**Underactuated prosthetic right hand for trials**

**Who needs it and why**
- A rehabilitation laboratory fits adult amputees with hands for grasping trials. Its own workshop builds and repairs them.
- Wearers need a hand that folds round objects of any shape, with far fewer motors than joints and only simple muscle signals.
- 50 hands a year. A middle-priced product: cost matters, but a reliable grip comes first.

**What it must do**
- Carry 0.5 kg in a power grip of all five digits.
- Close fully within 2.5 s.
- Let each digit keep closing after another has met the object.
- Bend the knuckle and middle joint of each finger by at least 80°.
- Hold its grip without current, and open without power, using a simple tool.
- Let the thumb's base swing through at least 80°, with three or more locked positions.
- Bear 10 N sideways at any digit's tip.

**Size and mass**
- At most 330 g, without battery, covers or glove.
- At most 235 mm from socket face to middle fingertip.
- Palm at most 95 mm wide without the thumb, and 30 mm thick outside the thumb's base and wrist.

**What it joins**
- Forearm socket: an oval face of 41 × 36 mm, with two M3 screws 20.6 mm apart on the long axis.
- Supply: a protected 7.4 V battery in the socket, 1 A at most.
- Control: one "open" and one "close" muscle signal, with a common ground.

**Use and care**
- Dry indoor use.
- A damaged finger must come off with hand tools, leaving the drives in place.

## Design

The hard part is the grip. Half a kilogram is only 4.9 N, but friction has to hold it, and the contacts sit far out on digits whose joints have arms of a few millimetres. The grip must also stay on without current, inside a palm 30 mm thick.

**Two motors for five digits**

One drive per digit is the obvious layout. A self-locking drive round a 13 mm motor has a housing 26.4 mm wide, so five need 132 mm across a 95 mm palm. The bought motors and gearheads alone would weigh 5 × 23 = 115 g. A single drive for everything would need about 3 N m at its output and put some 500 N on one small gear tooth. I take two drives, side by side on the back of a 2 mm aluminium plate.

The two drives must feed three groups: little and ring finger, index and middle finger, and the thumb. Floating pulleys split a force only into halves, and the thumb needs more than a finger. A lever splits it at any ratio. So three carriages run on bought size 3 rails. The centre carriage carries the inner ends of two levers, and each outer carriage takes one outer end. A 13 mm crank pushes each lever 20.8 mm along its 30 mm at mid-travel.

At 1.55 N m the crank pushes with 1.55/0.013 = 119 N. The outer carriage gets 119 × 20.8/30 = 83 N, and the centre one gets the rest from both levers, 73 N. A pulley on each outer carriage shares its pull between two fingers, 41 N each. When one finger of a pair meets something, the pulley turns and the other goes on. When a whole group has, its carriage stops, the lever tilts, and the others go on.

The stroke follows from the joints. A finger takes up (4.5 + 3.5) × π/2 = 12.6 mm of tendon for 90° at knuckle and middle joint. I give the thumb arms of 6 and 4.5 mm, so 60° and 80° also take 12.6 mm. The rails' stops allow 13 mm, and the rest is for tendon stretch. With one carriage home and its neighbour fully back, a lever tilts atan(13/30) = 23.4°.

The levers are 1.5 mm thick and 5.4 mm wide, with slots for bronze slide blocks. At the 1.6 N m peak and the end of travel the crank pushes with 144 N. That bends a slot flank 1.1 mm wide and 7.4 mm long: 144 × 7.4/8 = 133 N mm over 0.30 mm³ is 440 MPa, on top of about 175 MPa from the lever's own bending. Hence full-hard 301 strip, which yields at about 965 MPa, laser cut, with the slots broached. Fatigue at the slots' corners is still to be worked out.

**Holding on without current**

A spur stage wastes less torque, but it needs a brake or a holding current. A worm does both jobs. With module 0.6 and a 7 mm pitch diameter its lead angle is 4.9°, so it locks while friction stays above tan 4.9° × cos 20° = 0.08. I specify a lithium EP grease at 0.10, without PTFE. The price is an efficiency of 44%.

The motor gives 1.8 mN m: × 131 × 0.73 in the gearhead × 22 × 0.44 in the worm, less 0.1 N m in the bearings, leaves about 1.55 N m. Speed is 13,500/131/22 = 4.7 rpm, or 28°/s. The crank swings 60°, so closing takes 2.1 s.

The wheel sees about 250 N at its pitch radius. It is a plain helical wheel without a throat and touches the worm at a point, where bronze would yield, so it is case-hardened steel against a hardened worm. Angular-contact ball bearings take the worm's thrust. The output shaft only rocks, under a load that would dent small balls, so it runs in bronze bushes. A 3.2 mm hexagon on the worm's nose takes a spanner, and under four turns of each worm open the hand.

The motors' axes lie 8 mm behind the plate's front face, so their 13 mm cases reach 0.5 mm into two windows in the plate.

**Fingers that fold round things**

Each hinge has its pulley, tongue and return spring side by side in a fork, on a 2 mm hardened pin. The driven tendon makes a full turn round the knuckle and middle pulleys, which keeps its arm constant, and ends under a clamp screw in the middle phalanx. A second tendon couples the end joint to the middle joint one to one. Springs open everything. The knuckle's preload is about twice the moment of the finger's own weight.

At 200 phalanges of each kind a year, moulds for these hollow, undercut shapes would not pay, and milling them would take many set-ups. I print them in PA12 powder with 1.5 mm walls, give each hollow a way out for powder, and ream the seats. The rim, the thumb's two phalanges and its link are printed too.

Nylon is soft round a hinge, so each bronze bush in it goes through both the tongue and the spring's mandrel, 6.4 mm in all. With 10 N sideways at a fingertip, the middle joint's seat sees 6 × 520/(3.2 × 6.4²) = 24 MPa. The thumb's root sees 6 × 840/(4.5 × 6.4²) = 27 MPa. The knuckle brackets are milled 7075, with a heel and a horn that stop the finger at 0° and 90°.

On bare nylon the payload would take nearly all the torque that the drives have. So each finger has silicone pads on its first and its end phalanx, where a lighter squeeze should hold the load, though that isn't shown yet. They are the thumb's pad again, 12.6 mm long, and button through the wall, which keeps at least 0.9 mm behind them. The middle phalanx has only about 11 mm free between clamp and joint, and stays bare.

**A thumb that swivels without losing its tendon**

A third motor for the thumb's base would cost mass and width, and the other hand is free to set it. The base turns on an axle along the forearm. A brass drum has notches every 30° from 0° to 90°, and turning a ribbed knob pushes a steel rod into one of them, with its eccentric at dead centre. The tendon would slacken as the base swings, so it crosses the swivel axis itself, in a rounded eye through the axle. To get there it turns back over a pulley ahead of the centre rail and then over a tilted pulley behind it. The first carries both strands, over 200 N, so its block has a dowel of its own.

**Wiring, building, mending**

The board sits in the milled wrist cone. It limits each motor to 0.44 A. No wire crosses a moving joint. The motor leads are laced to the cone. Bare, they would chafe on the edge of its slot, so each passes it in a heat-shrink sleeve, 1.8 mm across in a slot 2.6 mm high.

Drives, outer saddles and digits are built up on the bench. Rim, dowels, posts, thumb bracket, rails and drives go on the plate first, then saddles and levers, fingers, thumb, cone and board. The driven tendons come last: with the carriages at their front stops and the digits straight, each is drawn taut and clamped. To change a finger, I free its tendon clamp and take out two screws from the back.

**Against the brief**

- Payload 0.5 kg: to be tested. With bare nylon fingers I estimate 1.52 N m at each crank against 1.55 N m, which is almost no margin. The silicone pads are there to widen it, but I have no figure for them, so the margin must be measured before any wearer gets the hand.
- Closing in 2.5 s: met on paper, 60°/28°/s = 2.1 s.
- Digits close independently: met, by levers and equaliser pulleys.
- Finger bend: met, 90° at both joints against 80°.
- Grip without current: to be tested, as it hangs on the grease. If a run-in worm slips, it needs a smaller lead angle. Opening without power: met, by spanner.
- Thumb base: met, 90° in four positions, where 80° and three are asked. Play in its hexagons lets the locked thumb rock by about 5°.
- 10 N sideways: to be tested; the worst nylon seat works out at 27 MPa, without the tendon's pull. That pull, over 100 N in the thumb, acts beside the seat and has to go into the sum before release; if the nylon would then yield, the thumb's link needs a metal seat.
- Mass: met on an estimate of 282 g against 330 g.
- Length 210.5 mm of 235 mm, palm width 84 mm of 95 mm, thickness 25 mm of 30 mm: all met.
- Socket: met, 41 × 36 mm with M3 threads 20.6 mm apart. Supply: met, 2 × 0.44 A plus 0.03 A is 0.91 A of the 1 A allowed. Muscle signals: met, on a three-way plug.
- Dry indoor use: met, with caps and grease but no seals.
- Finger exchange: met, by one clamp screw and two M2 screws, with the drives left in place.
- Cost: not costed; the parts must be priced for 50 hands a year before release.

The weak spots come from my own choices, and the last three stay open. One straight finger presses with only about 2 N at its tip: (44 N × 4.5 mm − 11 N mm)/97 mm, with the carriage at its front stop. This is a hand for whole grips, and it won't move the full payload on one fingertip. There is no overload clutch, and I estimate that more than about 1.8 kg hooked on the fingers passes the drives' peak. I have to ask the laboratory what wearers may hang on them; if it is more, each drive needs a clutch. The gearheads give 0.17 N m for two seconds at a time, above what their size bears continuously, so their maker must confirm that duty, or stronger ones go in. The worm wheels will wear first, and a life test must show after how many grips.

design.py (build123d, millimetres) builds the pieces and their assembly, and ends with product, the parts list, where each made piece names the folder of its shop programs. Its other words: bodies: what moves as one, the first standing still; joins: how the copies of a body hold; joints: a tree, each at 0 in the pose drawn; flexible: thin and springy; stops: copies that meet at the end of a range; loops: pins that close a linkage; couples: gears, screws, belts and cables; springs: their two ends; cables: drawn only; order: each copy with the way it comes from, and how far; show: about six seconds of the product at work; stands: false if it is held, hung or bolted down; mounted: what a wall, door or bench holds; along: threaded on before the wire is fixed; yearly: how many are made in a year; spec: the ratings, loads, sizes and flows of such a product; drives: what moves each axis; tools: tool points with their payload. Part 1 of 3:

FILE: design.py
"""Underactuated prosthetic right hand: two worm drives, a lever differential on three rails, five tendon digits."""

import math
from bisect import bisect
from collections import namedtuple
from itertools import accumulate

from build123d import *


# The hand's frame: x across the palm to the thumb, y from the heel to the fingers, z out of the palm plate.

# ---------------------------------------------------------------- palm
PLATE_T = 2
PLATE_HEEL = [(34.5, 4.2, 24), (40, 42, 150)]  # corners of the right half: x, y, radius
PLATE_HALF = 40
FINGERS = {"little": (-30, 87), "ring": (-10, 93), "middle": (10, 96), "index": (30, 94)}  # knuckle axes
TAB_HALF, TAB_END = 4.5, 6.2  # a tab carries each knuckle, and ends so far behind its axis
NOTCH_Y = [76, 76, 79.5, 80.5, 80.5]  # the plate's edge beside and between the tabs
WINDOW_W, WINDOW_Y = 8, (14, 42.5)
RIM_HEEL = [(21.5, -0.3, 1.5), (38, 13.5, 20), (42, 46, 120)]
RIM_HALF, RIM_TOP, RIM_BOTTOM, RIM_PLAY = 42, 1.5, -7.5, 0.25
WALL_TOP, WALL_T, WALL_BACK = 8, 1.2, 8.6  # the knuckle wall, and how far its front lies behind the axes
WALL_STEPS = [(-20.5, -16.5), (-0.5, 3.5), (16.5, 20.5)]
ARCH_W, ARCH_TOP = 10.4, 6.4
RIM_SCREWS = [(side * x, y) for side in (1, -1) for x, y in ((35.6, 33), (37.6, 65))]
WALL_SCREWS = [(-18, 72.5), (21, 77)]  # hold the knuckle wall between its ends
RIM_LUG_T, RIM_HOLE = 3, 2.4  # under the plate; the holes are ISO 273 medium for M2, as they are left as sintered
DOWEL, DOWEL_PRESS, DOWEL_SLIP, DOWEL_DEPTH = (2, 4), 1.98, 2.02, 2.8  # pressed into the plate, they locate the knuckles and the thumb bracket

# ---------------------------------------------------------------- digits
PROXIMAL_L, MIDDLE_L, DISTAL_L = 45, 25, 27
THUMB_L, THUMB_TIP_L = 53, 31
FINGER_FLEX, THUMB_FLEX, THUMB_TIP_FLEX = 90, 60, 80
POSE = 1 / 6
KNUCKLE_Z = -PLATE_T / 2
THUMB_TIP_BACK = 8  # the thumb's end joint opens this far past straight
TIP_FULLNESS = 2.6
# rows: x, half width, back, palm side, fullness of the palm side and of the back
PROXIMAL = [(-8.5, 8.5, -7.8, 7.2, 3.2, 3.6), (0, 8.7, -7.9, 7.3, 3.2, 3.6), (7, 8.5, -7.7, 7.1, 3, 3.6), (18, 7.9, -7, 6.3, 4, 3.6),
            (30, 7.7, -6.9, 5.9, 4, 3.6), (40, 7.8, -7.1, 5.9, 3, 3.6)]
MIDDLE = [(-7, 7.8, -7.2, 5.9, 5, 3.6), (2, 7.8, -7.2, 5.9, 5, 3.6), (10, 7.5, -6.8, 5.9, 6, 3.6), (20, 7.5, -6.8, 5.9, 6, 3.6)]
DISTAL = [(-7, 7.8, -6.8, 5.9, 4, 3.6), (2, 7.9, -6.9, 5.9, 4, 3.6), (10, 8, -6.8, 5.9, 4, 3.6), (DISTAL_L, 7.9, -6.4, 5.7, 4, 3.4)]
THUMB = [(-10, 10, -9.4, 12, 4, 4), (2, 9.8, -9.3, 11.5, 4, 4), (14, 8.8, -8.6, 9.2, 4, 4), (28, 8, -8, 7.4, 4, 4), (48, 7.8, -7.7, 7.2, 4, 4)]
THUMB_TIP = [(-8.5, 8, -7.9, 7.2, 5, 4), (4, 8, -7.9, 7.2, 5, 4), (18, 7.9, -7.9, 7.2, 5, 4), (THUMB_TIP_L, 7.7, -7.8, 6.2, 4, 4)]
THUMB_ROOT = [(-17.5, 8.2, -8.4, 9.6, 4, 4), (-13, 8.5, -8.8, 10, 4, 4), (-8, 8.5, -8.8, 10, 4, 4)]
SHELL, THUMB_SHELL, BULKHEAD = 1.5, 2.3, 2.2  # walls of the hollow phalanges
SCOOPS = [((-9, -7.9, 11.6), (13, -7.6, 9.2), 6), ((5, 1.5, 12.6), (14, 1.5, 10.6), 4.4)]  # at the thumb's root: from, to, diameter
KNUCKLE_SCOOP = ((4, -2.6, 7.3), (9.3, -2.6, 7.5), 2.6)  # ahead of each knuckle pulley
CHEEK_HOLE = (1.5, -6, 1.2)  # beside the thumb's root pin: x, z, diameter
PAD_X, PAD_L, PAD_W, PAD_T, PAD_Z = 14.5, 12.6, 10.6, 1.3, 6
STUD_R, STUD_PITCH = 1.6, (4, 3.4)
BUTTON_D, BUTTON_BARB, BUTTON_NECK = 4, 5, 1.3  # buttons a pad into its phalanx's wall
PROXIMAL_PAD, DISTAL_PAD = (29, 5.5), (15.2, 5.4)  # x and z of the fingers' pads, which are the same as the thumb's

# Every hinge has its pulley, lug and spring side by side in a fork. Y is the hinge's axis.
FORK_Y, PULLEY_Y, PULLEY_W, LUG_Y = -5, -3.45, 3, -1.6  # the cheek, the pulley's middle and the lug's face on the tendon's side
PIN_D, PIN_L, ROOT_PIN_L, KNURL = 2, 14, 16, (0.07, 2)  # the knurl's mean rise on the diameter and its length
REAMING = 0.02  # fitting holes in nylon are drawn as sintered, and reamed so much wider
BUSH_BORE, BUSH_KNURL, BUSH_FLANGE = 2.07, 0.03, (0.5, 0.3)  # the flange's height and thickness
MANDREL_END = 4.8  # the lug goes on through the spring as its mandrel, and holds the bush all this way
PULLEY_BORE, PULLEY_GROOVE = 2.1, 2
TENDON_D, TENDON_HOLE, KNOT_HOLE, POWDER_HOLE = 0.5, 1.6, 1, (2.3, 1, 4.2)  # the last: y, z, diameter
KEYHOLE, KEYHOLE_SLOT = (-1.2, 2.2), 0.8  # z and diameter of the mouth that takes a coupling tendon's knot
CLAMP_AT, CLAMP_LEAN = (6.6, -2.4, 3.2), 55  # a screw in the fork's root sets a tendon's length; it leans back, so that a driver reaches it over the pulley
CLAMP_BORE, CLAMP_BOSS, CLAMP_GAP = 4.4, (11.2, 0), 0.3  # the head's recess, the corner of the solid round it, and the flattened cord
INSERT = (1.6, 2.6, 3)  # thread, outside, length
TENDON_WAY = 1.2  # a groove inside the proximal phalanx keeps its wall off the running tendon
LANE = 0.65  # strands side by side in a pulley's groove
# arm: the tendon's radius; shoulder: its distance behind the axis; lug, cheek: y of their faces on the spring's side; tongue: the lug's radius; seat: the bush's diameter
Joint = namedtuple("Joint", "arm pulley shoulder flex lug cheek tongue mandrel seat spring")
# Wound by its preload, in degrees, when the joint is straight; closed, no wire passes 1140 MPa.
Spring = namedtuple("Spring", "wire radius coils leg preload")
# The knuckle's 11 N mm is twice the moment of a finger's weight. The thumb's springs are stiffer, as the levers give it 1.8 times a finger's pull.
KNUCKLE_JOINT = Joint(4.5, 5.5, 8.2, FINGER_FLEX, 0.9, 5, 4.4, 8.4, 3.2, Spring(0.6, 5, 5, 7.6, 85))
SMALL_JOINT = Joint(3.5, 4.3, 6.3, FINGER_FLEX, 1.6, 5, 4.2, 6.4, 3.2, Spring(0.5, 3.8, 5, 8.2, 65))
THUMB_JOINT = Joint(6, 7, 9, THUMB_FLEX, 1.6, 6, 5.7, 11, 4.5, Spring(0.9, 6.5, 3, 10.6, 34))
THUMB_TIP_JOINT = Joint(4.5, 5.5, 7.6, THUMB_TIP_FLEX, 1.6, 6, 5, 8.6, 4.5, Spring(0.8, 5.2, 4, 9.5, 30))
COIL_GAP, LEG_PLAY, FORK_PLAY = 0.02, 0.5, 0.5
HEEL_X, HEEL_Z, HEEL_BAR = 3, -7.5, (2.4, 1.7)  # the knuckle bracket's heel stops the finger when it is straight
HORN_X, HORN_Z, HORN_ROOT = (-2, -5.6), KNUCKLE_JOINT.pulley + FORK_PLAY, -4  # its horn stops the bent finger, on the floor of the fork
FOOT_X, FOOT_HALF, FOOT_T, FOOT_TAIL, FOOT_SLOT = (-17.5, -6), 4.4, 5, (-13, 2), 1.6  # the tail thins from there to so thick; the slot takes the spring's leg
FOOT_SCREWS = [(-10.6, 2.2), (-10.6, -2.2)]
FOOT_DOWELS = [(x, (LUG_Y + KNUCKLE_JOINT.lug) / 2) for x in (-8.3, -13.4)]

# ---------------------------------------------------------------- transmission
RAIL_X = {"left": -35, "centre": -2.5, "right": 30}
RAIL_Y, RAIL_W, RAIL_H = (42, 72), 3, 2.6
RAIL_SCREWS = (50, 60, 70)
RAIL_SEAT, SEAT_PLAY, KEY_R = 0.3, 0.05, 0.8  # one groove in the plate lines up a rail and the keys of its stops
CARRIAGE_W, CARRIAGE_L, CARRIAGE_H, CARRIAGE_GAP, CARRIAGE_HOLES = 8, 16, 4, 1, 5.5  # the long block of a size 3 guide, tapped M2
SADDLE_L, SADDLE_X, SADDLE_TOP, LIP_Z = 17.5, (-4, 8), 5.5, 2.45
SADDLE_Z = CARRIAGE_H - RAIL_SEAT
SADDLE_NOSE, SADDLE_EAR, SADDLE_HEEL = 10.2, 9.3, (2.5, -6.2)  # an outer saddle's front end and ear, and the corner of its raised heel
STROKE = 13  # a digit takes 12.6; the rest is for its tendon's stretch
CARRIAGE_Y = RAIL_Y[1] - SADDLE_L / 2 - STROKE * POSE
STOP_FACES = (RAIL_Y[1] - SADDLE_L - STROKE, RAIL_Y[1])
STOP_X, STOP_W, STOP_H = (-2.5, 7.5), 3, 3.2
EYE_X, EYE_Z, FLARE = 6, 2.2, 0.3  # the thumb tendon's line beside the centre rail
LEVER_W, LEVER_HUB, LEVER_WAIST, LEVER_L, LEVER_T, LEVER_BORE, LEVER_TILT = 5.4, 4.8, 15, 33.3, 1.5, 2.07, 23.5
LEVER_Z = SADDLE_TOP + 0.1
LEVER_PIN = 2.5  # inner pins from the palm's middle, outer pins from their rail
CRANK_SLOT, OUTER_SLOT, SLOT_W, SLOT_R = (17, 24.4), (28.1, 34.6), 3.2, 0.8
SLIDE_BLOCK, SLIDE_T, SLIDE_BORE = (3.4, 3.15, 0.6), 1.6, 2.37  # length, width, corner
SLOT_PIN = (2.3, 0.6)  # its journal, and the head over its clip
PIVOT_HEAD, PIVOT_D, PIVOT_L, PIVOT_SPIGOT, PIVOT_SEAT, PIVOT_HOLE = (3.6, 0.6), 2.4, 1.7, 2.03, 2, 2.5
GUIDE_D, GUIDE_R, GUIDE_W, GUIDE_BORE, GUIDE_GROOVE = 5, 2, 1.5, 2.47, 0.7
TENDON_Z = LEVER_Z + GUIDE_W / 2
KEEPER_D, KEEPER_GAP = 1.2, 0.2  # a stud at a pulley's rim shuts a slack tendon into the groove
KEEPER_R, KEEPER_TOP = GUIDE_D / 2 + KEEPER_GAP + KEEPER_D / 2, LEVER_Z + GUIDE_W
EQUALISER, KEEPER_ANGLE = {"right": (1.5, 8), "left": (5.5, 8)}, 25  # on the saddle; the outer keepers lie so far behind them
GUIDES = {"left": [(-22.8, 73.4), (-8.5, 76.4)], "right": [(27, 77.7), (15, 81.7)]}
HORNS = (145, -45, 45, 225)  # the way that each guide post's keeper points
POST_D, POST_HORN, POST_SPIGOT, POST_SEAT, POST_LEAD = 4, 1.4, 3.03, 3, 0.25
RETURN_Y, RETURN_Z, RETURN_END, RETURN_H = 75.6, EYE_Z + GUIDE_R, 79.3, 6.4
RETURN_FACE, RETURN_LIP = EYE_X - PIVOT_L / 2, RETURN_Y + GUIDE_D / 2 + KEEPER_GAP
RETURN_STEP, RETURN_SPIGOT, RETURN_SEAT = (1.5, 3), 2.02, 3.5  # x and z of the step over its screws; its pin's diameter and length in the wall
RETURN_SCREWS = (STOP_FACES[1] + STOP_W / 2, 77)
RETURN_DOWEL, RETURN_DOWEL_DEPTH = (3.3, 73.8), 2.6  # beside the return pulley, it takes the pull of both strands into the plate
RETURN_KEY_W = RAIL_W - 0.1  # the dowel locates the return block, and its key only clocks it
TURN_Y, TURN_TILT, TURN_RELIEF, TURN_SCREWS = 38.3, 21, 1.6, (STOP_FACES[0] - STOP_W / 2, 36.4)  # a tilted pulley on the centre rail's rear stop leads the tendon to the thumb
BRIDGE_Z, BRIDGE_T = LEVER_Z + LEVER_T + 0.1, 2
BRIDGE_SCREWS = [(2, 6.6), (2, -6.6)]
BRIDGE_EYE, BRIDGE_EYE_D, BRIDGE_SEAT = (EYE_X, 6.6), 1.6, 1.98
CLEATS = [(-6.6, 7.3), (-6.6, -7.3)]
BLOCK_FLOOR, BLOCK_H = 0.8, 2.6
CLEAT_D, CLEAT_NECK, CLEAT_H = 4.2, (2.5, 0.2), 1.2  # screwed home, the washer flattens the cord to its neck's height
CRANK_R, CRANK_Z, CRANK_HUB, CRANK_BOSS, CRANK_SPIGOT = 13, (0.4, 3.2), 6.5, 4.4, 5.2
CRANK_FOOT = 0.1 - PLATE_T

# ---------------------------------------------------------------- actuation unit; X outward, Y along the worm, Z to the plate
MOTOR_X, UNIT_Y, UNIT_Z = 20.4, 56.5, -8
MODULE, TEETH, WORM_PITCH_D, PRESSURE_ANGLE, BACKLASH = 0.6, 22, 7, 20, 0.05
LEAD = math.pi * MODULE
LEAD_ANGLE = math.degrees(math.atan(MODULE / WORM_PITCH_D))
CENTRES = (MODULE * TEETH + WORM_PITCH_D) / 2
SHAFT_X = MOTOR_X - CENTRES
CRANK_ANGLE = math.degrees(math.asin((CARRIAGE_Y - UNIT_Y) / CRANK_R))
WHEEL_W, WORM_L, WORM_SHOULDER = 4, 7, 5.3
RELEASE_HEX, RELEASE_D, RELEASE_L = 3.2, 3.6, (1.1, 3.4)  # a spanner on the worm's nose opens the hand without power
BEARING = (4, 9, 2.5)  # bore, outside, width
JOURNAL_PLAY, BUSH_GLUE, WORM_FLOAT, SHAFT_FLOAT = 0.04, 0.03, 0.03, 0.04
HOUSING_HALF, HOUSING_H, HOUSING_OUT, HOUSING_BOSS = 7.8, 6, 8.5, (12, 0.4)
GAP_Z, GAP_X, MESH_X, MESH_HALF = (-3, 3.5), -5.2, -2.6, 5.8  # the room between the cheeks
LIP_D = 6
NOTCH_X, NOTCH_HALF, NOTCH_Z, HOUSING_SCREW = 5.2, 2.6, 4, 6.85
CAP_SIDE, CAP_T, CAP_BORE, CAP_HOLE = 11.9, 0.8, 7.6, 4.3
CAP_R = CAP_HOLE * math.sqrt(2)
SLEEVE_D, SLEEVE_L, SLEEVE_WALL, SLEEVE_PILOT, SLEEVE_RECESS, SLEEVE_HOLE = 11.6, 10, 2.2, 0.5, 7.4, 3.2
SLEEVE_SLOT = (3.2, 4.5)
LUG_R, LUG_ANGLE, LUG_W, LUG_H = 7.5, 35.5, 3.2, 1.5
END_HOLES = [(side * LUG_R * math.cos(math.radians(LUG_ANGLE)), side * LUG_R * math.sin(math.radians(LUG_ANGLE))) for side in (1, -1)] + [(CAP_HOLE, -CAP_HOLE), (-CAP_HOLE, CAP_HOLE)]
END_TAP = 3.1
WORM_SEATS = (-HOUSING_HALF + SLEEVE_PILOT, HOUSING_HALF - BEARING[2])  # where the worm's bearings begin
GEARHEAD_D, GEARHEAD_L, FACE_SCREW_R, MOTOR_D, MOTOR_L, ENCODER_L = 10, 13.3, 3.7, 13, 18.8, 3.5
MOTOR_TAG, MOTOR_TAG_R = (1.5, 0.3, 1.4), 4.4
TANG_D, TANG_T, TANG_L = 3, 1.5, 2.5
WHEEL_HEX, CRANK_HEX, HEX_PLAY = 4.5, 3.5, 0.06  # every hexagon socket is broached so much over its shaft's milled flats
SHAFT_TOP, SHAFT_COLLAR, SPACER_BORE, SPACER_D, SPACER_RIM = 1.8, 5.5, 4.1, 5.5, 6.5
FLOOR = -UNIT_Z + MOTOR_D / 2  # the plate's height above the lowest point

# ---------------------------------------------------------------- thumb base and its lock
LOCK_Y, BRACKET_W, BRACKET_H = 13, 12.5, 5
BRACKET_Y = (LOCK_Y - BRACKET_W / 2, LOCK_Y + BRACKET_W / 2)
CMC_X, CMC_Z, CMC_SWING, CMC_STEP = 25.5, 10.5, 90, 30
CHEEK_R, CHEEK_BORE, CHEEK_GAP = (6.5, 7.5), (7, 6), 5  # wrist side, finger side
BRACKET_SCREWS, BRACKET_DOWELS = [(11, 9.4), (11, 16.6), (22, 9.2), (28.5, 17)], [(8.5, LOCK_Y), (27.5, LOCK_Y)]
TONGUE_HALF, TONGUE_END = 6, -3.8  # the bracket's tongue in the wrist cone
DRUM_R, DRUM_W, DRUM_HEX, NOTCH_CORNER, NOTCH_R = 6.5, 4.6, 6, (-2.4, -4.25), 0.8
LINK_Y, LINK_R, LINK_HEX = (BRACKET_Y[1] + 0.02, 24.7), 7.8, 5
AXLE_HEAD, AXLE_NOSE, AXLE_END, AXLE_BLADE, AXLE_EYE, AXLE_EYE_Y = (8.4, 1.4), 4.9, 31.8, 3, 1.6, 28.6
AXLE_SLOT = (1.6, 0.7)
CLIP, LEVER_CLIP = (3.2, 7, 0.6), (1.5, 4, 0.4)  # DIN 6799: groove, outside, thickness
HUB_KEY = [(-5, -5, 4.8), (11, -5, 1.5), (11, -0.5, 2), (5.2, 5.5, 2), (-5, 5.5, 5)]  # the steel hub in the thumb link
HUB_T, HUB_BOSS, HUB_GLUE = 2.5, 9, 0.1
SWING_PIN, SWING_PIN_R, SWING_PIN_ANGLE, SWING_SLOT, SWING_DEPTH = (2.4, 1.5), 5.3, 45, 2.6, 2
THUMB_AT, THUMB_SPREAD, THUMB_ROLL = (47.6, 29, 9.7), 40, 45
TENDON_CORNER, POST_PIN = -13.5, (3, 8)  # a steel pin turns the tendon into the thumb
ROD_W, ROD_T, ROD_Z, WELL_Z, THROW, LOCK_PIN, BALL_SEAT = 2.5, 2, 4.2, 3.5, 1.4, 3.22, 3.2
YOKE_HALF, YOKE_SLOT, YOKE_R, ROD_NECK, ROD_CHAMFER = 2.9, 3.3, 2.2, 0.8, 0.5
KNOB_D, KNOB_Z, KNOB_SHAFT, KNOB_BORE, RIBS, RIB_D = 17, (-2.85, -6, -7.4), 6.16, 6.2, 24, 1.5
RIB_LINE = ((3.2, -7.84), (9.5, -5.9))  # the axis of each groove: radius, z
BALL_D, BALL_H, BALL_R, BALL_HOLE = 5.6, 4.2, 2.4, 2.4
WAVE_WASHER, WASHER_GAP = (5.3, 10, 0.5), 0.8  # gives the thumb its friction
KNOB_SPRING, KNOB_PILOT = (8.2, 14, 0.15, 0.85), (8, 0.55)  # bore, outside, sheet, the height at which it pushes 12 N; the step that centres it

# ---------------------------------------------------------------- wrist
WRIST_Z, CONE_WALL = 6, 1.6
CONE = [(-17.5, 20.5, 18), (-15.5, 20.5, 18), (1.5, 7.3, 6.4)]  # y and the oval's half axes
CONE_FLOOR, NECK_HALF, NECK_TOP, CHIN_Z, CHIN_Y = -5, 7.3, 10, -5.4, (-8, 3.9)
CONE_SCREWS, CONE_SCREW_Z = [(2.8, 2.3), (-2.8, 2.3)], 7.8
CHIN_HOLES, CHIN_HOLE_D = [(x, -1.8) for x, _ in CONE_SCREWS], 2  # a lacing through them holds the motor leads
LOBE, LOBE_CORNER, SOCKET_SCREW_X = [(4.5, 3), (22, 12), (22, -12), (4.5, -3)], 1.6, 10.3
LEAD_SLOT, LEAD_Z = (10, 2.6), -3.4  # the motor leads' way
SOCKET_TAP, CONE_COUNTERBORE = 5.5, 4.8
TONGUE_PLAY, TONGUE_RELIEF = 0.05, (2, 0.65)  # the corners' drill, and how far inside them it stands
BOARD_T, BOARD_Y, BOSS_D, BOSS_TAP = 0.8, -10, 3.6, 4
BOARD_WING = [(4.3, 3.1), (10.1, 6.15), (10.9, 7), (10.8, 8), (9.2, 9.5), (4.3, 11.8)]  # a quarter of the outline
BOARD_NOTCH = (2.2, 8.8)  # lets the motor leads through to the open side
SOCKET_PITCH, SOCKET_H, SOCKET_T, PLUG_IN, PLUG_OUT = 0.8, 1.75, 2, 1.3, 1.2  # JST SUR, top entry
MOTOR_SOCKETS, SUPPLY_SOCKET, SIGNAL_SOCKET = [(4.5, -6.7), (-4.5, -6.7)], (-3.2, 5.5), (-1, 9.5)  # on the board
LEAD_D, MOTOR_LEAD_D = 1, 1.4

# screws, by thread: the head's diameter and height
SCREWS = {"socket": {1.6: (3, 1.6), 2: (3.8, 2), 2.5: (4.5, 2.5)}, "pan": {1.6: (3.2, 1.3)}, "flat": {1.6: (3, 0.96), 2: (4.48, 1.24)}}
PITCH = {1.6: 0.35, 2: 0.4, 2.5: 0.45, 3: 0.5}
CLEAR = {1.6: 1.8, 2: 2.2, 2.5: 2.7}
SINK = {1.6: 3.6, 2: 4.55}  # for DIN 965 and ISO 10642


# ---------------------------------------------------------------- sketches and holes


def outline(points):
    """A face through corners (x, y) or (x, y, radius)."""
    with BuildSketch() as sketch:
        with BuildLine():
            Polyline(*[p[:2] for p in points], close=True)
        make_face()
        for x, y, *radius in points:
            if radius and radius[0]:
                fillet(sketch.vertices().sort_by_distance((x, y, 0))[0], radius[0])
    face = sketch.sketch.face()
    return face if face.normal_at().Z > 0 else -face


def turned(profile):
    """A solid of revolution about Z through (radius, z) or (radius, z, corner radius)."""
    face = outline(profile)
    with BuildPart() as part:
        with BuildSketch(Plane.XZ):
            add(face)
        revolve(axis=Axis.Z)
    return part.part


def rod(a, b, d):
    way = Vector(b) - Vector(a)
    return Solid.make_cylinder(d / 2, way.length, Plane(a, z_dir=way))


def point(d):
    """Height of a 118 degree drill point."""
    return d / 2 / math.tan(math.radians(59))


def drilled(d, depth):
    """A blind hole from the origin toward -Z."""
    return turned([(0, 0), (d / 2, 0), (d / 2, -depth), (0, -depth - point(d))])


def tap_drill(d, depth):
    """Diameter and full depth of the hole under a thread."""
    return d - PITCH[d], depth + 1.7 * PITCH[d]


def tapped(d, depth):
    core, deep = tap_drill(d, depth)
    return turned([(0, 0), (d / 2, 0), (d / 2, -depth), (core / 2, -depth), (core / 2, -deep), (0, -deep - point(core))])


def countersunk(d, depth):
    return turned([(0, 0), (SINK[d] / 2, 0), (CLEAR[d] / 2, (CLEAR[d] - SINK[d]) / 2), (CLEAR[d] / 2, -depth), (0, -depth)])


def eyelet(d, length):
    """A tendon's hole, flared at both ends."""
    r, h = d / 2, length / 2
    return turned([(0, -h), (r + FLARE, -h), (r, FLARE - h), (r, h - FLARE), (r + FLARE, h), (0, h)])


def trumpet(d, length):
    """A running tendon's hole, rounded from its throat out to both faces."""
    r = length / 2
    with BuildPart() as part:
        with BuildSketch(Plane.XZ):
            with BuildLine():
                Polyline((d / 2 + r, -r), (0, -r), (0, r), (d / 2 + r, r))
                ThreePointArc((d / 2 + r, r), (d / 2, 0), (d / 2 + r, -r))
            make_face()
        revolve(axis=Axis.Z)
    return part.part


def both_sides(half):
    """The corners of a heel, from the left side round to the right."""
    return [(-x, y, r) for x, y, r in reversed(half)] + half


def polar(r, degrees):
    return r * math.cos(math.radians(degrees)), r * math.sin(math.radians(degrees))


def teardrop(first, second, length):
    """Two circles, the second on +X, and their tangents."""
    lean = math.degrees(math.asin((first - second) / 2 / length))
    (a, b), (c, d) = polar(first / 2, 90 - lean), polar(second / 2, 90 - lean)
    with BuildSketch() as sketch:
        with BuildLine():
            ThreePointArc((a, b), (-first / 2, 0), (a, -b))
            Line((a, -b), (length + c, -d))
            ThreePointArc((length + c, -d), (length + second / 2, 0), (length + c, d))
            Line((length + c, d), (a, b))
        make_face()
    return sketch.sketch


FLIP = Rot(180, 0, 0)
ALONG_Y = Rot(-90, 0, 0)  # turns Z onto +Y
AGAINST_Y = Rot(90, 0, 0)
STAND = (Align.CENTER, Align.CENTER, Align.MIN)
HANG = (Align.CENTER, Align.CENTER, Align.MAX)


# ---------------------------------------------------------------- smooth bodies


def section(x, half, z0, z1, n_up, n_down):
    """The outline across X at x. n: 2 an ellipse, 3 full, 6 nearly square."""
    mid, edges = (z0 + z1) / 2, []
    for high, power in ((z1 - mid, n_up), (z0 - mid, n_down)):
        turns = [k * math.pi / 400 for k in range(401)]
        rise = [abs(math.sin(t)) ** (2 / power) if 0 < k < 400 else 0 for k, t in enumerate(turns)]
        fine = [Vector(x, half * math.copysign(abs(math.cos(t)) ** (2 / power), math.cos(t)), mid + high * r) for t, r in zip(turns, rise)]
        run = [0, *accumulate((b - a).length for a, b in zip(fine, fine[1:]))]
        spots = [(bisect(run, s := run[-1] * k / 12) - 1, s) for k in range(1, 12)]
        points = [fine[0], *(fine[i] + (fine[i + 1] - fine[i]) * ((s - run[i]) / (run[i + 1] - run[i])) for i, s in spots), fine[-1]]
        ways = [Vector(0, 0, way * high).normalized() * (run[-1] / 12) for way in (1, -1)]
        edges.append(Edge.make_spline(points, ways, parameters=list(range(13)), scale=False))
    return Wire(edges)


def even(rows, count):
    """Rows at even steps, on curves that pass through the given ones and never overshoot them."""
    steps = [math.hypot(b[0] - a[0], max(abs(v - u) for u, v in zip(a[1:4], b[1:4]))) for a, b in zip(rows, rows[1:])]
    rates = [[(v - u) / h for u, v in zip(a, b)] for a, b, h in zip(rows, rows[1:], steps)]
    slopes = [rates[0], *([2 * p * q / (p + q) if p * q > 0 else 0 for p, q in zip(a, b)] for a, b in zip(rates, rates[1:])), rates[-1]]
    for i in range(count):
        s, k = i * sum(steps) / (count - 1), 0
        while k < len(steps) - 1 and s > steps[k]:
            s, k = s - steps[k], k + 1
        t, h = s / steps[k], steps[k]
        yield [(1 + 2 * t) * (1 - t) ** 2 * a + t * (1 - t) ** 2 * h * p + t * t * (3 - 2 * t) * b + t * t * (t - 1) * h * q
               for a, b, p, q in zip(rows[k], rows[k + 1], slopes[k], slopes[k + 1])]


def skin(rows, tip=0):
    """A smooth solid along X through rows (x, half width, z0, z1, n above, n below); tip rounds the last row off over that depth."""
    if tip:
        x, half, z0, z1, *fullness = rows[-1]
        mid = (2 * z0 + z1) / 3 + 1
        rows = rows[:-1] + [(x - tip + tip * (1 - f ** TIP_FULLNESS) ** (1 / TIP_FULLNESS), half * f, mid + (z0 - mid) * f, mid + (z1 - mid) * f, *fullness)
                            for f in (1, 0.98, 0.93, 0.85, 0.72, 0.55, 0.35, 0.15)]
    return Solid.make_loft([section(*row) for row in even(rows, 22 if tip else 9)])


def room(rows, wall, start, end, tip=0):
    """The hollow inside a skin, from start to end."""
    inner = [(x, half - wall, z0 + wall, z1 - wall, *fullness) for x, half, z0, z1, *fullness in rows]
    if tip:
        inner[-1] = (inner[-1][0] - wall, *inner[-1][1:])
    return skin(inner, tip) & Solid.make_box(end - start, 40, 40, Plane((start, -20, -20)))


# ---------------------------------------------------------------- digits


def flexed(degrees):
    return Rot(0, -degrees, 0)


def spring_turns(joint):
    return joint.spring.coils + joint.flex * POSE / 360


def leg_y(joint, turns=0):
    """Where the spring's wire lies along the axis, so many turns from its fixed leg."""
    return joint.lug + 0.1 + joint.spring.wire / 2 + turns * (joint.spring.wire + COIL_GAP)


def scoop(start, end, d):
    way = Vector(end) - Vector(start)
    return Plane(start, z_dir=way) * turned([(0, 0), (d / 2, 0), (d / 2, way.length + d / 2, d / 2 - 0.1), (0, way.length + d / 2)])


def fork(joint, skirt=True):
    """What is cut from the root of a phalanx: its round cheeks, the slot, and the holes for pin, spring leg and powder."""
    shoulder, flex, spring = joint.shoulder, joint.flex, joint.spring
    clear, cheek = joint.pulley + FORK_PLAY, shoulder - 0.2
    with BuildPart() as cut:
        with BuildSketch(Plane.XZ):
            with BuildLine():
                if skirt:  # the square back meets the shoulder when the joint is straight
                    top = Vector(polar(cheek, 180 - flex))
                    far = top + Vector(polar(14, 90 - flex))
                    Polyline(far, (far.X, 25), (-25, 25), (-25, -25), (-shoulder, -25), (-shoulder, -2.5), (-cheek, 0))
                    RadiusArc((-cheek, 0), top, cheek)
                    Line(top, far)
                else:
                    Polyline((0, cheek), (0, 25), (-25, 25), (-25, -25), (0, -25), (0, -cheek))
                    ThreePointArc((0, -cheek), (-cheek, 0), (0, cheek))
            make_face()
        extrude(amount=15, both=True)
        with BuildSketch(Plane.XZ.offset(-joint.cheek)):
            add(outline([(-20, 20), (-20, -clear), (clear, -clear, clear), (clear, 20)]))
            if not skirt:
                add(outline([(-20, 0), (-20, -20), (HEEL_X, -20), (HEEL_X, 0)]))
        extrude(amount=joint.cheek - FORK_Y)
        add(rod((0, -15, 0), (0, 15, 0), PIN_D - REAMING))
        y = leg_y(joint, spring_turns(joint))
        add(rod((0, y, -spring.radius), (spring.leg + 0.6, y, -spring.radius), spring.wire + LEG_PLAY))
        y, z, d = POWDER_HOLE
        add(rod((0, y, z), (clear + BULKHEAD + 1, y, z), d))
    return cut.part


def lug(joint):
    """The tongue that a joint turns on, from the shoulder to the axis, and the spring's mandrel beside it."""
    with BuildPart() as part:
        with BuildSketch(Plane.XZ.offset(-joint.lug)):
            Circle(joint.tongue)
            Rectangle(joint.shoulder + 1, 2 * joint.tongue, align=(Align.MAX, Align.CENTER))
        extrude(amount=joint.lug - LUG_Y)
        add(rod((0, 0, 0), (0, MANDREL_END, 0), joint.mandrel))
    return part.part


def lug_holes(joint):
    """The bush's seat, and the slot in which the spring's fixed leg slides as the coil goes over its mandrel."""
    spring, lift = joint.spring, MANDREL_END - joint.lug
    with BuildPart() as slot:
        with BuildSketch(Plane.YZ.offset(-joint.shoulder)):
            with Locations((leg_y(joint) + lift / 2, -spring.radius)):
                SlotCenterToCenter(lift, spring.wire + LEG_PLAY)
        extrude(amount=joint.shoulder - spring.leg - 0.8)
    return [rod((0, LUG_Y - 1, 0), (0, MANDREL_END + 1, 0), joint.seat - REAMING), slot.part]


def past_shoulder(joint):
    return Solid.make_box(40, 60, 60, Plane((-joint.shoulder, -30, -30)))


def tendon_hole(x0, x1, z, d=TENDON_HOLE, lane=0):
    return rod((x0, PULLEY_Y + lane, z), (x1, PULLEY_Y + lane, z), d)


def root_wall(joint):
    """Where the hollow begins, in front of a fork."""
    return joint.pulley + FORK_PLAY + BULKHEAD


def crossing():
    """Ends of the passive tendon's straight run, from the back of the PIP pulley to the palm side of the DIP pulley."""
    r = SMALL_JOINT.arm
    angle = math.degrees(math.asin(2 * r / MIDDLE_L))
    x, z = polar(r, angle - 90)
    return Vector(x, PULLEY_Y + LANE, z), Vector(MIDDLE_L - x, PULLEY_Y + LANE, -z), angle


def keyhole(x):
    """Through the wall behind the shoulder at x: a coupling tendon's knot goes in at the mouth and hangs in the slot."""
    y, (z, d) = PULLEY_Y + LANE, KEYHOLE
    with BuildPart() as cut:
        with BuildSketch(Plane.YZ.offset(x)):
            with Locations((y, z)):
                Circle(d / 2)
            with Locations((y, (z - SMALL_JOINT.arm) / 2)):
                SlotCenterToCenter(z + SMALL_JOINT.arm, KEYHOLE_SLOT, rotation=90)
        extrude(amount=-BULKHEAD - 1)
    return cut.part


def clamp_boss():
    """What stays solid round a clamp's insert."""
    x, y = CLAMP_BOSS
    return Solid.make_box(x, 10, 20, Plane((0, y - 10, -10)))


CLAMP_SEAT = Pos(*CLAMP_AT) * Rot(0, -CLAMP_LEAN, 0)


def clamp_seat():
    """The recess for a tendon's clamp screw, which leaves a small notch ahead of the fork, and the hole for its insert."""
    _, d, length = INSERT
    return CLAMP_SEAT * turned([(0, -length - 0.2), (d / 2, -length - 0.2), (d / 2, 0), (CLAMP_BORE / 2, 0), (CLAMP_BORE / 2, 8), (0, 8)])


def pad_seat(x, z):
    """A pad's pocket, and the hole for its button."""
    with BuildPart() as cut:
        with BuildSketch(Plane.XY.offset(z)):
            with Locations((x, 0)):
                RectangleRounded(PAD_L + 0.1, PAD_W + 0.1, 1.05)
        extrude(amount=3)
        add(rod((x, 0, 0), (x, 0, z + 1), BUTTON_D + 0.05))
    return cut.part


def make_proximal_phalanx():
    tip, end = Pos(PROXIMAL_L, 0, 0), PROXIMAL_L - SMALL_JOINT.shoulder
    with BuildPart() as part:
        add(skin(PROXIMAL))
        add(tip * past_shoulder(SMALL_JOINT), mode=Mode.SUBTRACT)
        add(tip * lug(SMALL_JOINT))
        add([fork(KNUCKLE_JOINT, skirt=False), scoop(*KNUCKLE_SCOOP)], mode=Mode.SUBTRACT)
        add(room(PROXIMAL, SHELL, root_wall(KNUCKLE_JOINT), end - BULKHEAD), mode=Mode.SUBTRACT)
        add([tip * hole for hole in lug_holes(SMALL_JOINT)], mode=Mode.SUBTRACT)
        add(tendon_hole(0, root_wall(KNUCKLE_JOINT) + 1, KNUCKLE_JOINT.arm - 0.1), mode=Mode.SUBTRACT)
        add(tendon_hole(end - BULKHEAD - 1, end + 1, SMALL_JOINT.arm - 0.1, lane=-0.3), mode=Mode.SUBTRACT)
        add(rod((0, PULLEY_Y, KNUCKLE_JOINT.arm), (PROXIMAL_L, PULLEY_Y - LANE, SMALL_JOINT.arm), TENDON_WAY), mode=Mode.SUBTRACT)
        add(keyhole(end), mode=Mode.SUBTRACT)
        add(pad_seat(*PROXIMAL_PAD), mode=Mode.SUBTRACT)
    return part.part


def make_middle_phalanx():
    tip = Pos(MIDDLE_L, 0, 0)
    hollow = room(MIDDLE, SHELL, root_wall(SMALL_JOINT), MIDDLE_L - SMALL_JOINT.shoulder - BULKHEAD) - clamp_boss()
    with BuildPart() as part:
        add(skin(MIDDLE))
        add(tip * past_shoulder(SMALL_JOINT), mode=Mode.SUBTRACT)
        add(tip * lug(SMALL_JOINT))
        add(fork(SMALL_JOINT), mode=Mode.SUBTRACT)
        add(hollow, mode=Mode.SUBTRACT)
        add([tip * hole for hole in lug_holes(SMALL_JOINT)], mode=Mode.SUBTRACT)
        add(clamp_seat(), mode=Mode.SUBTRACT)
        add(rod(*crossing()[:2], TENDON_HOLE), mode=Mode.SUBTRACT)
    return part.part


def make_distal_phalanx():
    hollow = room(DISTAL, SHELL, root_wall(SMALL_JOINT), DISTAL_L, 6.5) - clamp_boss()
    with BuildPart() as part:
        add(skin(DISTAL, 8))
        add(pad_seat(*DISTAL_PAD), mode=Mode.SUBTRACT)
        add(fork(SMALL_JOINT), mode=Mode.SUBTRACT)
        add(hollow, mode=Mode.SUBTRACT)
        add(clamp_seat(), mode=Mode.SUBTRACT)
    return part.part


THUMB_KNOT = (PAD_X - 3, PULLEY_Y, THUMB_TIP_JOINT.arm - 1.5)
THUMB_TIP_FRAME = Pos(THUMB_L, 0, 0) * flexed(-THUMB_TIP_BACK)
THUMB_FRAME = Pos(*THUMB_AT) * Rot(0, 0, THUMB_SPREAD) * Rot(-THUMB_ROLL, 0, 0)


def make_thumb_proximal_phalanx():
    shoulder, (x, z, d) = THUMB_TIP_JOINT.shoulder, CHEEK_HOLE
    with BuildPart() as part:
        add(skin(THUMB))
        add(THUMB_TIP_FRAME * past_shoulder(THUMB_TIP_JOINT), mode=Mode.SUBTRACT)
        add(THUMB_TIP_FRAME * lug(THUMB_TIP_JOINT))
        add(fork(THUMB_JOINT), mode=Mode.SUBTRACT)
        add([scoop(*row) for row in SCOOPS], mode=Mode.SUBTRACT)
        add(rod((x, 0, z), (x, -15, z), d), mode=Mode.SUBTRACT)
        add(room(THUMB, THUMB_SHELL, root_wall(THUMB_JOINT), THUMB_L - shoulder - BULKHEAD - 0.5), mode=Mode.SUBTRACT)
        add([THUMB_TIP_FRAME * hole for hole in lug_holes(THUMB_TIP_JOINT)], mode=Mode.SUBTRACT)
        add(rod((0, PULLEY_Y, THUMB_JOINT.arm), (THUMB_L, PULLEY_Y - LANE, THUMB_TIP_JOINT.arm), TENDON_HOLE), mode=Mode.SUBTRACT)
    return part.part


def make_thumb_distal_phalanx():
    with BuildPart() as part:
        add(skin(THUMB_TIP, 7))
        add(fork(THUMB_TIP_JOINT), mode=Mode.SUBTRACT)
        add(room(THUMB_TIP, THUMB_SHELL, root_wall(THUMB_TIP_JOINT), THUMB_TIP_L, 5), mode=Mode.SUBTRACT)
        add(rod((0, PULLEY_Y, THUMB_TIP_JOINT.arm), THUMB_KNOT, KNOT_HOLE), mode=Mode.SUBTRACT)
        add(pad_seat(PAD_X, PAD_Z), mode=Mode.SUBTRACT)  # the tendon's end is drawn out here to be knotted
        add(rod((THUMB_TIP_L - 7.5, 0, 0), (THUMB_TIP_L - 7.5, 0, -10), 3), mode=Mode.SUBTRACT)  # lets the powder out
    return part.part


def make_thumb_pad():
    with BuildPart() as part:
        with BuildSketch():
            RectangleRounded(PAD_L, PAD_W, 1)
        extrude(amount=PAD_T)
        stud = turned([(0, 0), (STUD_R, 0), (STUD_R, STUD_R, STUD_R - 0.1), (0, STUD_R)])
        with Locations((0, 0, PAD_T)):
            with GridLocations(*STUD_PITCH, 3, 3):
                add(stud)
        add(turned([(0, 0), (BUTTON_D / 2, 0), (BUTTON_D / 2, -BUTTON_NECK), (BUTTON_BARB / 2, -BUTTON_NECK), (BUTTON_D / 2 - 0.4, -BUTTON_NECK - 1.2), (0, -BUTTON_NECK - 1.2)]))
    return part.part


def pulley_profile(joint):
    outside = joint.pulley
    root, a, b = joint.arm - TENDON_D / 2 - 0.05, PULLEY_W / 2, PULLEY_GROOVE / 2
    return [(PULLEY_BORE / 2, -a), (outside, -a), (outside, -b), (root, -b), (root, b), (outside, b), (outside, a), (PULLEY_BORE / 2, a)]


def make_knuckle_pulley():
    return turned(pulley_profile(KNUCKLE_JOINT))


def make_joint_pulley():
    return turned(pulley_profile(SMALL_JOINT))


def make_thumb_root_pulley():
    return turned(pulley_profile(THUMB_JOINT))


def bush_profile(joint):
    (high, thick), r, bore, end = BUSH_FLANGE, (joint.seat + BUSH_KNURL) / 2, BUSH_BORE / 2, joint.cheek - 0.1
    return [(bore, end), (r - 0.2, end), (r, end - 0.3), (r, LUG_Y), (joint.seat / 2 + high, LUG_Y), (joint.seat / 2 + high, LUG_Y - thick), (bore, LUG_Y - thick)]


def make_joint_bush():
    """Knurled, and pressed through lug and mandrel up to its flange, on which the pulley runs."""
    return turned(bush_profile(SMALL_JOINT))


def make_thumb_bush():
    return turned(bush_profile(THUMB_JOINT))


def spring_ends(joint):
    """Tips of the fixed and the moving leg, in the frame of the straight joint."""
    leg, z = joint.spring.leg, -joint.spring.radius
    return Vector(-leg, leg_y(joint), z), (flexed(joint.flex * POSE) * Pos(leg, leg_y(joint, spring_turns(joint)), z)).position


def spring_seat(joint):
    return Plane((0, leg_y(joint), 0), x_dir=(0, 0, -1), z_dir=(0, 1, 0)).location


def torsion_spring(joint):
    """Left-handed, so that flexion winds it tighter."""
    wire, radius, _, leg, _ = joint.spring
    with BuildPart() as part:
        with BuildLine():
            coil = Helix(wire + COIL_GAP, (wire + COIL_GAP) * spring_turns(joint), radius, lefthand=True)
        with BuildSketch(coil ^ 0):
            Circle(wire / 2)
        sweep(is_frenet=True)
        for end, side in ((0, -1), (1, 1)):
            way = coil % end
            extrude(part.faces().filter_by(GeomType.PLANE).sort_by_distance(coil @ end)[0], amount=leg, dir=Vector(way.X, way.Y).normalized() * side)
    return part.part


def make_knuckle_spring():
    return torsion_spring(KNUCKLE_JOINT)


def make_return_spring():
    return torsion_spring(SMALL_JOINT)


def make_thumb_tip_spring():
    return torsion_spring(THUMB_TIP_JOINT)


def make_thumb_root_spring():
    return torsion_spring(THUMB_JOINT)


def make_knuckle_bracket():
    """In the frame of the knuckle: the foot lies under the plate's tab."""
    joint, (heel, toe), (waist, tail) = KNUCKLE_JOINT, FOOT_X, FOOT_TAIL
    top, bottom, r, spring = -PLATE_T / 2, -PLATE_T / 2 - FOOT_T, joint.tongue, joint.spring
    with BuildPart() as part:
        with BuildSketch(Plane.XZ):
            add(outline([(heel, top), (heel, top - tail), (waist, bottom), (-2.2, bottom, 2), (0, HEEL_Z, 1), (HEEL_X, HEEL_Z), (HEEL_X, -4.5, 2), (r, -1.5, 3), (r, r, 4),
                         *[(x, HORN_Z) for x in HORN_X], (HORN_ROOT, top, 1.6)]))
        extrude(amount=FOOT_HALF, both=True)
        with Locations((toe, joint.lug, 0), (toe, LUG_Y - 5, 0)):
            Box(15, 5, 20, align=(Align.MIN, Align.MIN, Align.CENTER), mode=Mode.SUBTRACT)
        add(rod((0, 0, 0), (0, FOOT_HALF, 0), joint.mandrel))
        with Locations((HEEL_X, 0, HEEL_Z)):  # spreads the stop's load across the nylon
            Box(HEEL_BAR[0], 2 * FOOT_HALF, HEEL_BAR[1], align=(Align.MAX, Align.CENTER, Align.MIN))
        with BuildSketch(Plane.XZ.offset(-FOOT_HALF)):  # the spring's fixed leg lies on this slot's floor
            with Locations((toe, FOOT_SLOT / 2 - spring.radius - spring.wire / 2 - 0.05)):
                SlotOverall(2 * (spring.leg + toe) + FOOT_SLOT, FOOT_SLOT)
                Rectangle(FOOT_SLOT * 3, FOOT_SLOT, align=(Align.MIN, Align.CENTER), mode=Mode.SUBTRACT)
        extrude(amount=FOOT_HALF - joint.lug, mode=Mode.SUBTRACT)
        add(rod((0, -FOOT_HALF, 0), (0, FOOT_HALF, 0), joint.seat), mode=Mode.SUBTRACT)
        with Locations(*FOOT_SCREWS):
            Hole(CLEAR[2] / 2)
        add([Pos(x, y, top) * drilled(DOWEL_SLIP, DOWEL_DEPTH) for x, y in FOOT_DOWELS], mode=Mode.SUBTRACT)
    return part.part


# ---------------------------------------------------------------- palm

STOP_Y = (STOP_FACES[0] - STOP_W / 2, STOP_FACES[1] + STOP_W / 2)
TURN_END = TURN_SCREWS[1] - STOP_W / 2
RETURN_KEY_END = RETURN_SCREWS[1] + STOP_W / 2

SEATS = {side: (TURN_END, RETURN_KEY_END) if side == "centre" else (STOP_FACES[0] - STOP_W, STOP_FACES[1] + STOP_W) for side in RAIL_X}
PLATE_SUNK = [(x, y) for x in RAIL_X.values() for y in (*RAIL_SCREWS, *STOP_Y)] + [(RAIL_X["centre"], y) for y in (RETURN_SCREWS[1], TURN_SCREWS[1])]
PLATE_M2 = RIM_SCREWS + WALL_SCREWS + [(x - b, y + a) for x, y in FINGERS.values() for a, b in FOOT_SCREWS]
KNUCKLE_DOWELS = [(x - b, y + a) for x, y in FINGERS.values() for a, b in FOOT_DOWELS]
RETURN_DOWEL_AT = (RAIL_X["centre"] + RETURN_DOWEL[0], RETURN_DOWEL[1])
PLATE_M16 = [(side * (MOTOR_X + HOUSING_SCREW), UNIT_Y) for side in (1, -1)]
SHAFTS = [(side * SHAFT_X, UNIT_Y) for side in (1, -1)]
CHEEK_SCREWS = [(x, y + side * CAP_R) for x, y in SHAFTS for side in (1, -1)]
POSTS = GUIDES["left"] + GUIDES["right"]
CRANK_HOLE, KNOB_HOLE = 6, KNOB_BORE + 0.3


def plate_outline(grow=0.0, tab_end=TAB_END, tab_half=TAB_HALF):
    front = [(PLATE_HALF + grow, NOTCH_Y[-1] + grow, 2)]
    for k, (x, y) in reversed(list(enumerate(FINGERS.values()))):
        wide = 3 * (k == 2)  # the middle finger's tab also carries a guide post
        front += [(x + tab_half + wide, NOTCH_Y[k + 1] + grow, 0.5)]
        front += [(x + tab_half + wide, y - WALL_BACK - WALL_T - 1.5 + grow, 0.5), (x + tab_half, y - WALL_BACK - WALL_T - 1.5 + grow, 0.5)] * (wide > 0)
        front += [(x + tab_half, y - tab_end, 0.3), (x - tab_half, y - tab_end, 0.3), (x - tab_half, NOTCH_Y[k] + grow, 0.5)]
    heel = [(x + grow, y - grow, r + grow) for x, y, r in PLATE_HEEL]
    return outline(both_sides(heel) + front + [(-PLATE_HALF - grow, NOTCH_Y[0] + grow, 2)])


def palm_blank():
    with BuildSketch() as sketch:
        add(plate_outline())
        with Locations(*[(side * MOTOR_X, sum(WINDOW_Y) / 2) for side in (1, -1)]):
            RectangleRounded(WINDOW_W, WINDOW_Y[1] - WINDOW_Y[0], 0.5, mode=Mode.SUBTRACT)
    return sketch.sketch


def make_palm_plate():
    blank = palm_blank()
    with BuildPart() as part:
        with BuildSketch(Plane.XY.offset(-PLATE_T)):
            add(blank)
        extrude(amount=PLATE_T)
        with BuildSketch(Plane.XY.offset(-PLATE_T)):  # pockets that locate the drives by their caps
            with Locations(*SHAFTS):
                RectangleRounded(CAP_SIDE + 0.15, CAP_SIDE + 0.15, 1.6, rotation=45)
        extrude(amount=CAP_T, mode=Mode.SUBTRACT)
        with BuildSketch():  # the rails' grooves
            for side, (start, end) in SEATS.items():
                with Locations((RAIL_X[side], (start + end) / 2)):
                    RectangleRounded(RAIL_W + SEAT_PLAY, end - start + 2 * SEAT_PLAY, KEY_R)
        extrude(amount=-RAIL_SEAT, mode=Mode.SUBTRACT)
        for places, d in ((SHAFTS, CRANK_HOLE), (CHEEK_SCREWS, CLEAR[1.6]), (PLATE_M2, 2), (PLATE_M16, 1.6), (POSTS, POST_SEAT), ([(0, LOCK_Y)], KNOB_HOLE),
                          (KNUCKLE_DOWELS + BRACKET_DOWELS + [RETURN_DOWEL_AT], DOWEL_PRESS)):
            with Locations(*places):
                Hole(d / 2)
        for places, d in ((PLATE_SUNK, 1.6), (BRACKET_SCREWS, 2)):
            hole = countersunk(d, PLATE_T)
            with Locations(*[Pos(x, y, -PLATE_T) * FLIP for x, y in places]):
                add(hole, mode=Mode.SUBTRACT)
    return part.part


def wall_line(back):
    """The knuckle wall's corners from right to left, so far behind the axes."""
    ys = [y - back for _, y in FINGERS.values()]
    lean = [(back - WALL_BACK) * 0.5 * math.copysign(1, b - a) for a, b in zip(ys, ys[1:])]
    steps = [(x + lean[k], ys[k + i], 1.5) for k, pair in enumerate(WALL_STEPS) for i, x in enumerate(pair)]
    return [(RIM_HALF, ys[-1]), *reversed(steps), (-RIM_HALF, ys[0])]


def make_palm_rim():
    front, rear = wall_line(WALL_BACK), wall_line(WALL_BACK + WALL_T)
    with BuildPart() as part:
        with BuildSketch(Plane.XY.offset(RIM_BOTTOM)):
            add(outline(both_sides(RIM_HEEL) + wall_line(WALL_BACK + WALL_T / 2)))
            add(plate_outline(RIM_PLAY, TAB_END, ARCH_W / 2), mode=Mode.SUBTRACT)
        extrude(amount=RIM_TOP - RIM_BOTTOM)
        with BuildSketch(Plane.XY.offset(RIM_BOTTOM)):
            add(outline(front + rear[::-1]))
        extrude(amount=WALL_TOP - RIM_BOTTOM)
        for x, y in FINGERS.values():  # an arch for each tab, foot and tendon
            with BuildSketch(Plane.XZ.offset(WALL_BACK + WALL_T / 2 - y)):
                half = ARCH_W / 2
                add(outline([(x - half, RIM_BOTTOM), (x + half, RIM_BOTTOM), (x + half, ARCH_TOP, 1), (x - half, ARCH_TOP, 4)]))
            extrude(amount=WALL_T / 2 + 0.6, both=True, mode=Mode.SUBTRACT)
        with BuildSketch(Plane.XY.offset(-PLATE_T)):  # lugs under the plate
            with Locations(*[(x + math.copysign(0.7, x), y) for x, y in RIM_SCREWS]):
                SlotOverall(7, 5.6)
            with Locations(*[(x, y + 1.7) for x, y in WALL_SCREWS]):
                SlotOverall(9, 5.6, rotation=90)
            with Locations(*RIM_SCREWS, *WALL_SCREWS):
                Circle(RIM_HOLE / 2, mode=Mode.SUBTRACT)
        extrude(amount=-RIM_LUG_T)
        with Locations((0, 0, CHIN_Z - RIM_PLAY)):  # the wrist cone's seat
            Box(2 * (NECK_HALF + RIM_PLAY), 12, 10, align=STAND, mode=Mode.SUBTRACT)
        with BuildSketch(Plane.XZ.offset(-34)):  # room for the thumb
            add(outline([(18, 2), (22, -0.3), (35, -0.3), (37, -2.6), (45, -2.6), (45, 2)]))
        extrude(amount=36, mode=Mode.SUBTRACT)
    return part.part


def oval(y, a, b):
    return Plane.XZ.offset(-y) * Face(Wire(Edge.make_ellipse(a, b))).moved(Pos(0, WRIST_Z))


def waisted(y, a, b):
    """A section of the cone's hollow, between the two lobes that take the socket's screws."""
    lobes = [outline([(side * x, z, 1.5 * (x < 10)) for x, z in LOBE]) for side in (1, -1)]
    with BuildSketch() as sketch:
        Ellipse(a, b)
        add(lobes, mode=Mode.SUBTRACT)
        fillet([v for v in sketch.vertices() if abs(math.hypot(v.X / a, v.Y / b) - 1) < 1e-4], LOBE_CORNER)
    return Plane.XZ.offset(-y) * Pos(0, WRIST_Z) * sketch.sketch.face()


def cone_size(y):
    (y0, a0, b0), (y1, a1, b1) = CONE[1:]
    share = (y - y0) / (y1 - y0)
    return a0 + (a1 - a0) * share, b0 + (b1 - b0) * share


NOSE_Y = BRACKET_Y[0] + 0.8
TONGUE_CORNERS = [(side * (TONGUE_HALF + TONGUE_PLAY - TONGUE_RELIEF[1]), z) for side in (1, -1) for z in (TONGUE_RELIEF[1] - TONGUE_PLAY, BRACKET_H - TONGUE_RELIEF[1])]


def make_wrist_cone():
    mouth, wall = CONE[0][0], CONE_WALL
    with BuildPart() as hollow:
        loft([waisted(y, a - wall, b - wall) for y, a, b in ((mouth - 1, *CONE[0][1:]), CONE[1], (CONE_FLOOR, *cone_size(CONE_FLOOR)))], ruled=True)
        add(rod((0, BOARD_Y, WRIST_Z), (0, CONE_FLOOR + 1, WRIST_Z), BOSS_D), mode=Mode.SUBTRACT)  # the board's boss
    with BuildPart() as part:
        loft([oval(*row) for row in CONE], ruled=True)
        with BuildSketch(Plane.XZ.offset(-CHIN_Y[1])):  # the neck
            add(outline([(-NECK_HALF, CHIN_Z, 1), (NECK_HALF, CHIN_Z, 1), (NECK_HALF, NECK_TOP, 3), (-NECK_HALF, NECK_TOP, 3)]))
        extrude(amount=CHIN_Y[1] - CHIN_Y[0])
        with BuildSketch(Plane.YZ):  # its nose lies on the bracket
            add(outline([(CHIN_Y[1] - 1, BRACKET_H), (NOSE_Y, BRACKET_H), (NOSE_Y, BRACKET_H + 1.2), (CHIN_Y[1] + 1, NECK_TOP), (CHIN_Y[1] - 1, NECK_TOP)]))
        extrude(amount=NECK_HALF - 3, both=True)
        add(hollow.part, mode=Mode.SUBTRACT)
        with BuildSketch(Plane.XZ.offset(0.1 - TONGUE_END)):  # the tongue's pocket, drilled at its corners
            with Locations((0, BRACKET_H)):
                Rectangle(2 * (TONGUE_HALF + TONGUE_PLAY), BRACKET_H + TONGUE_PLAY, align=(Align.CENTER, Align.MAX))
            with Locations(*TONGUE_CORNERS):
                Circle(TONGUE_RELIEF[0] / 2)
        extrude(amount=-12, mode=Mode.SUBTRACT)
        for x, y in CONE_SCREWS:
            add([rod((x, y, CONE_SCREW_Z), (x, y, 15), CONE_COUNTERBORE), rod((x, y, 1), (x, y, 9), CLEAR[2.5])], mode=Mode.SUBTRACT)
        add([rod((x, y, CHIN_Z), (x, y, LEAD_Z), CHIN_HOLE_D) for x, y in CHIN_HOLES], mode=Mode.SUBTRACT)
        with BuildSketch(Plane.XZ.offset(-CHIN_Y[1])):
            with Locations((0, LEAD_Z)):
                SlotOverall(*LEAD_SLOT)
        extrude(amount=CHIN_Y[1] - BOARD_Y, mode=Mode.SUBTRACT)
        add(Pos(0, BOARD_Y, WRIST_Z) * AGAINST_Y * tapped(1.6, BOSS_TAP), mode=Mode.SUBTRACT)
        for side in (1, -1):
            add(Pos(side * SOCKET_SCREW_X, mouth, WRIST_Z) * AGAINST_Y * tapped(3, SOCKET_TAP), mode=Mode.SUBTRACT)
    return part.part


# ---------------------------------------------------------------- transmission


def rail_section(play):
    w, waist, h = RAIL_W / 2 + play, RAIL_W / 2 - 0.3 + play, RAIL_H + play
    right = [(w, 0), (w, 1.3), (waist, 1.6), (waist, 1.9), (w, 2.2), (w, h)]
    return outline(right + [(-x, z) for x, z in reversed(right)])


def make_rail():
    with BuildPart() as part:
        with BuildSketch(Plane.XZ.offset(-RAIL_Y[1])):
            add(rail_section(0))
        extrude(amount=RAIL_Y[1] - RAIL_Y[0])
        with Locations(*[(0, y) for y in RAIL_SCREWS]):
            Hole(0.8)
    return part.part


def make_carriage():
    with BuildPart() as part:
        with Locations((0, 0, CARRIAGE_GAP)):
            Box(CARRIAGE_W, CARRIAGE_L - 4.5, CARRIAGE_H - CARRIAGE_GAP, align=STAND)
            Box(CARRIAGE_W - 0.3, CARRIAGE_L, CARRIAGE_H - CARRIAGE_GAP - 0.15, align=STAND)  # end caps
        with BuildSketch(Plane.XZ):
            add(rail_section(0.04))
        extrude(amount=CARRIAGE_L, both=True, mode=Mode.SUBTRACT)
        with GridLocations(1, CARRIAGE_HOLES, 1, 2):
            Hole(1)
    return part.part


def key(start, end, width=RAIL_W):
    """Under a stop, in the rail's groove."""
    with BuildPart() as part:
        with BuildSketch():
            with Locations((0, (start + end) / 2)):
                RectangleRounded(width, end - start, KEY_R)
        extrude(amount=-RAIL_SEAT)
    return part.part


def make_rail_stop():
    with BuildPart() as part:
        with BuildSketch():
            with Locations((sum(STOP_X) / 2, 0)):
                RectangleRounded(STOP_X[1] - STOP_X[0], STOP_W, 0.6)
        extrude(amount=STOP_H)
        add(key(-STOP_W / 2, STOP_W / 2))
        Hole(0.8)
    return part.part


def make_return_block():
    """The centre rail's front stop, which also carries the pulley that turns the thumb tendon back, and a lip as its keeper."""
    left, face, lip, (wall, step) = STOP_X[0], RETURN_FACE, RETURN_FACE + PIVOT_L, RETURN_STEP
    with BuildPart() as part:
        with BuildSketch():
            add(outline([(left, RAIL_Y[1], 0.6), (face, RAIL_Y[1], 0.6), (face, RETURN_LIP), (lip, RETURN_LIP), (lip, RETURN_END, 0.6), (left, RETURN_END, 0.6)]))
        extrude(amount=RETURN_H)
        with Locations((wall, RAIL_Y[1] - 1, step)):
            Box(5, 10, 5, align=(Align.MAX, Align.MIN, Align.MIN), mode=Mode.SUBTRACT)
        add(key(RAIL_Y[1], RETURN_KEY_END, RETURN_KEY_W))
        with Locations(*[(0, y) for y in RETURN_SCREWS]):
            Hole(0.8)
        add(rod((face, RETURN_Y, RETURN_Z), (wall, RETURN_Y, RETURN_Z), PIVOT_SEAT), mode=Mode.SUBTRACT)
        add(Pos(*RETURN_DOWEL) * FLIP * drilled(DOWEL_SLIP, RETURN_DOWEL_DEPTH), mode=Mode.SUBTRACT)
    return part.part


TURN_SEAT = Pos(EYE_X, TURN_Y, EYE_Z) * Rot(0, -TURN_TILT, 0) * Pos(GUIDE_R, 0, -PIVOT_L / 2)  # under the tilted pulley
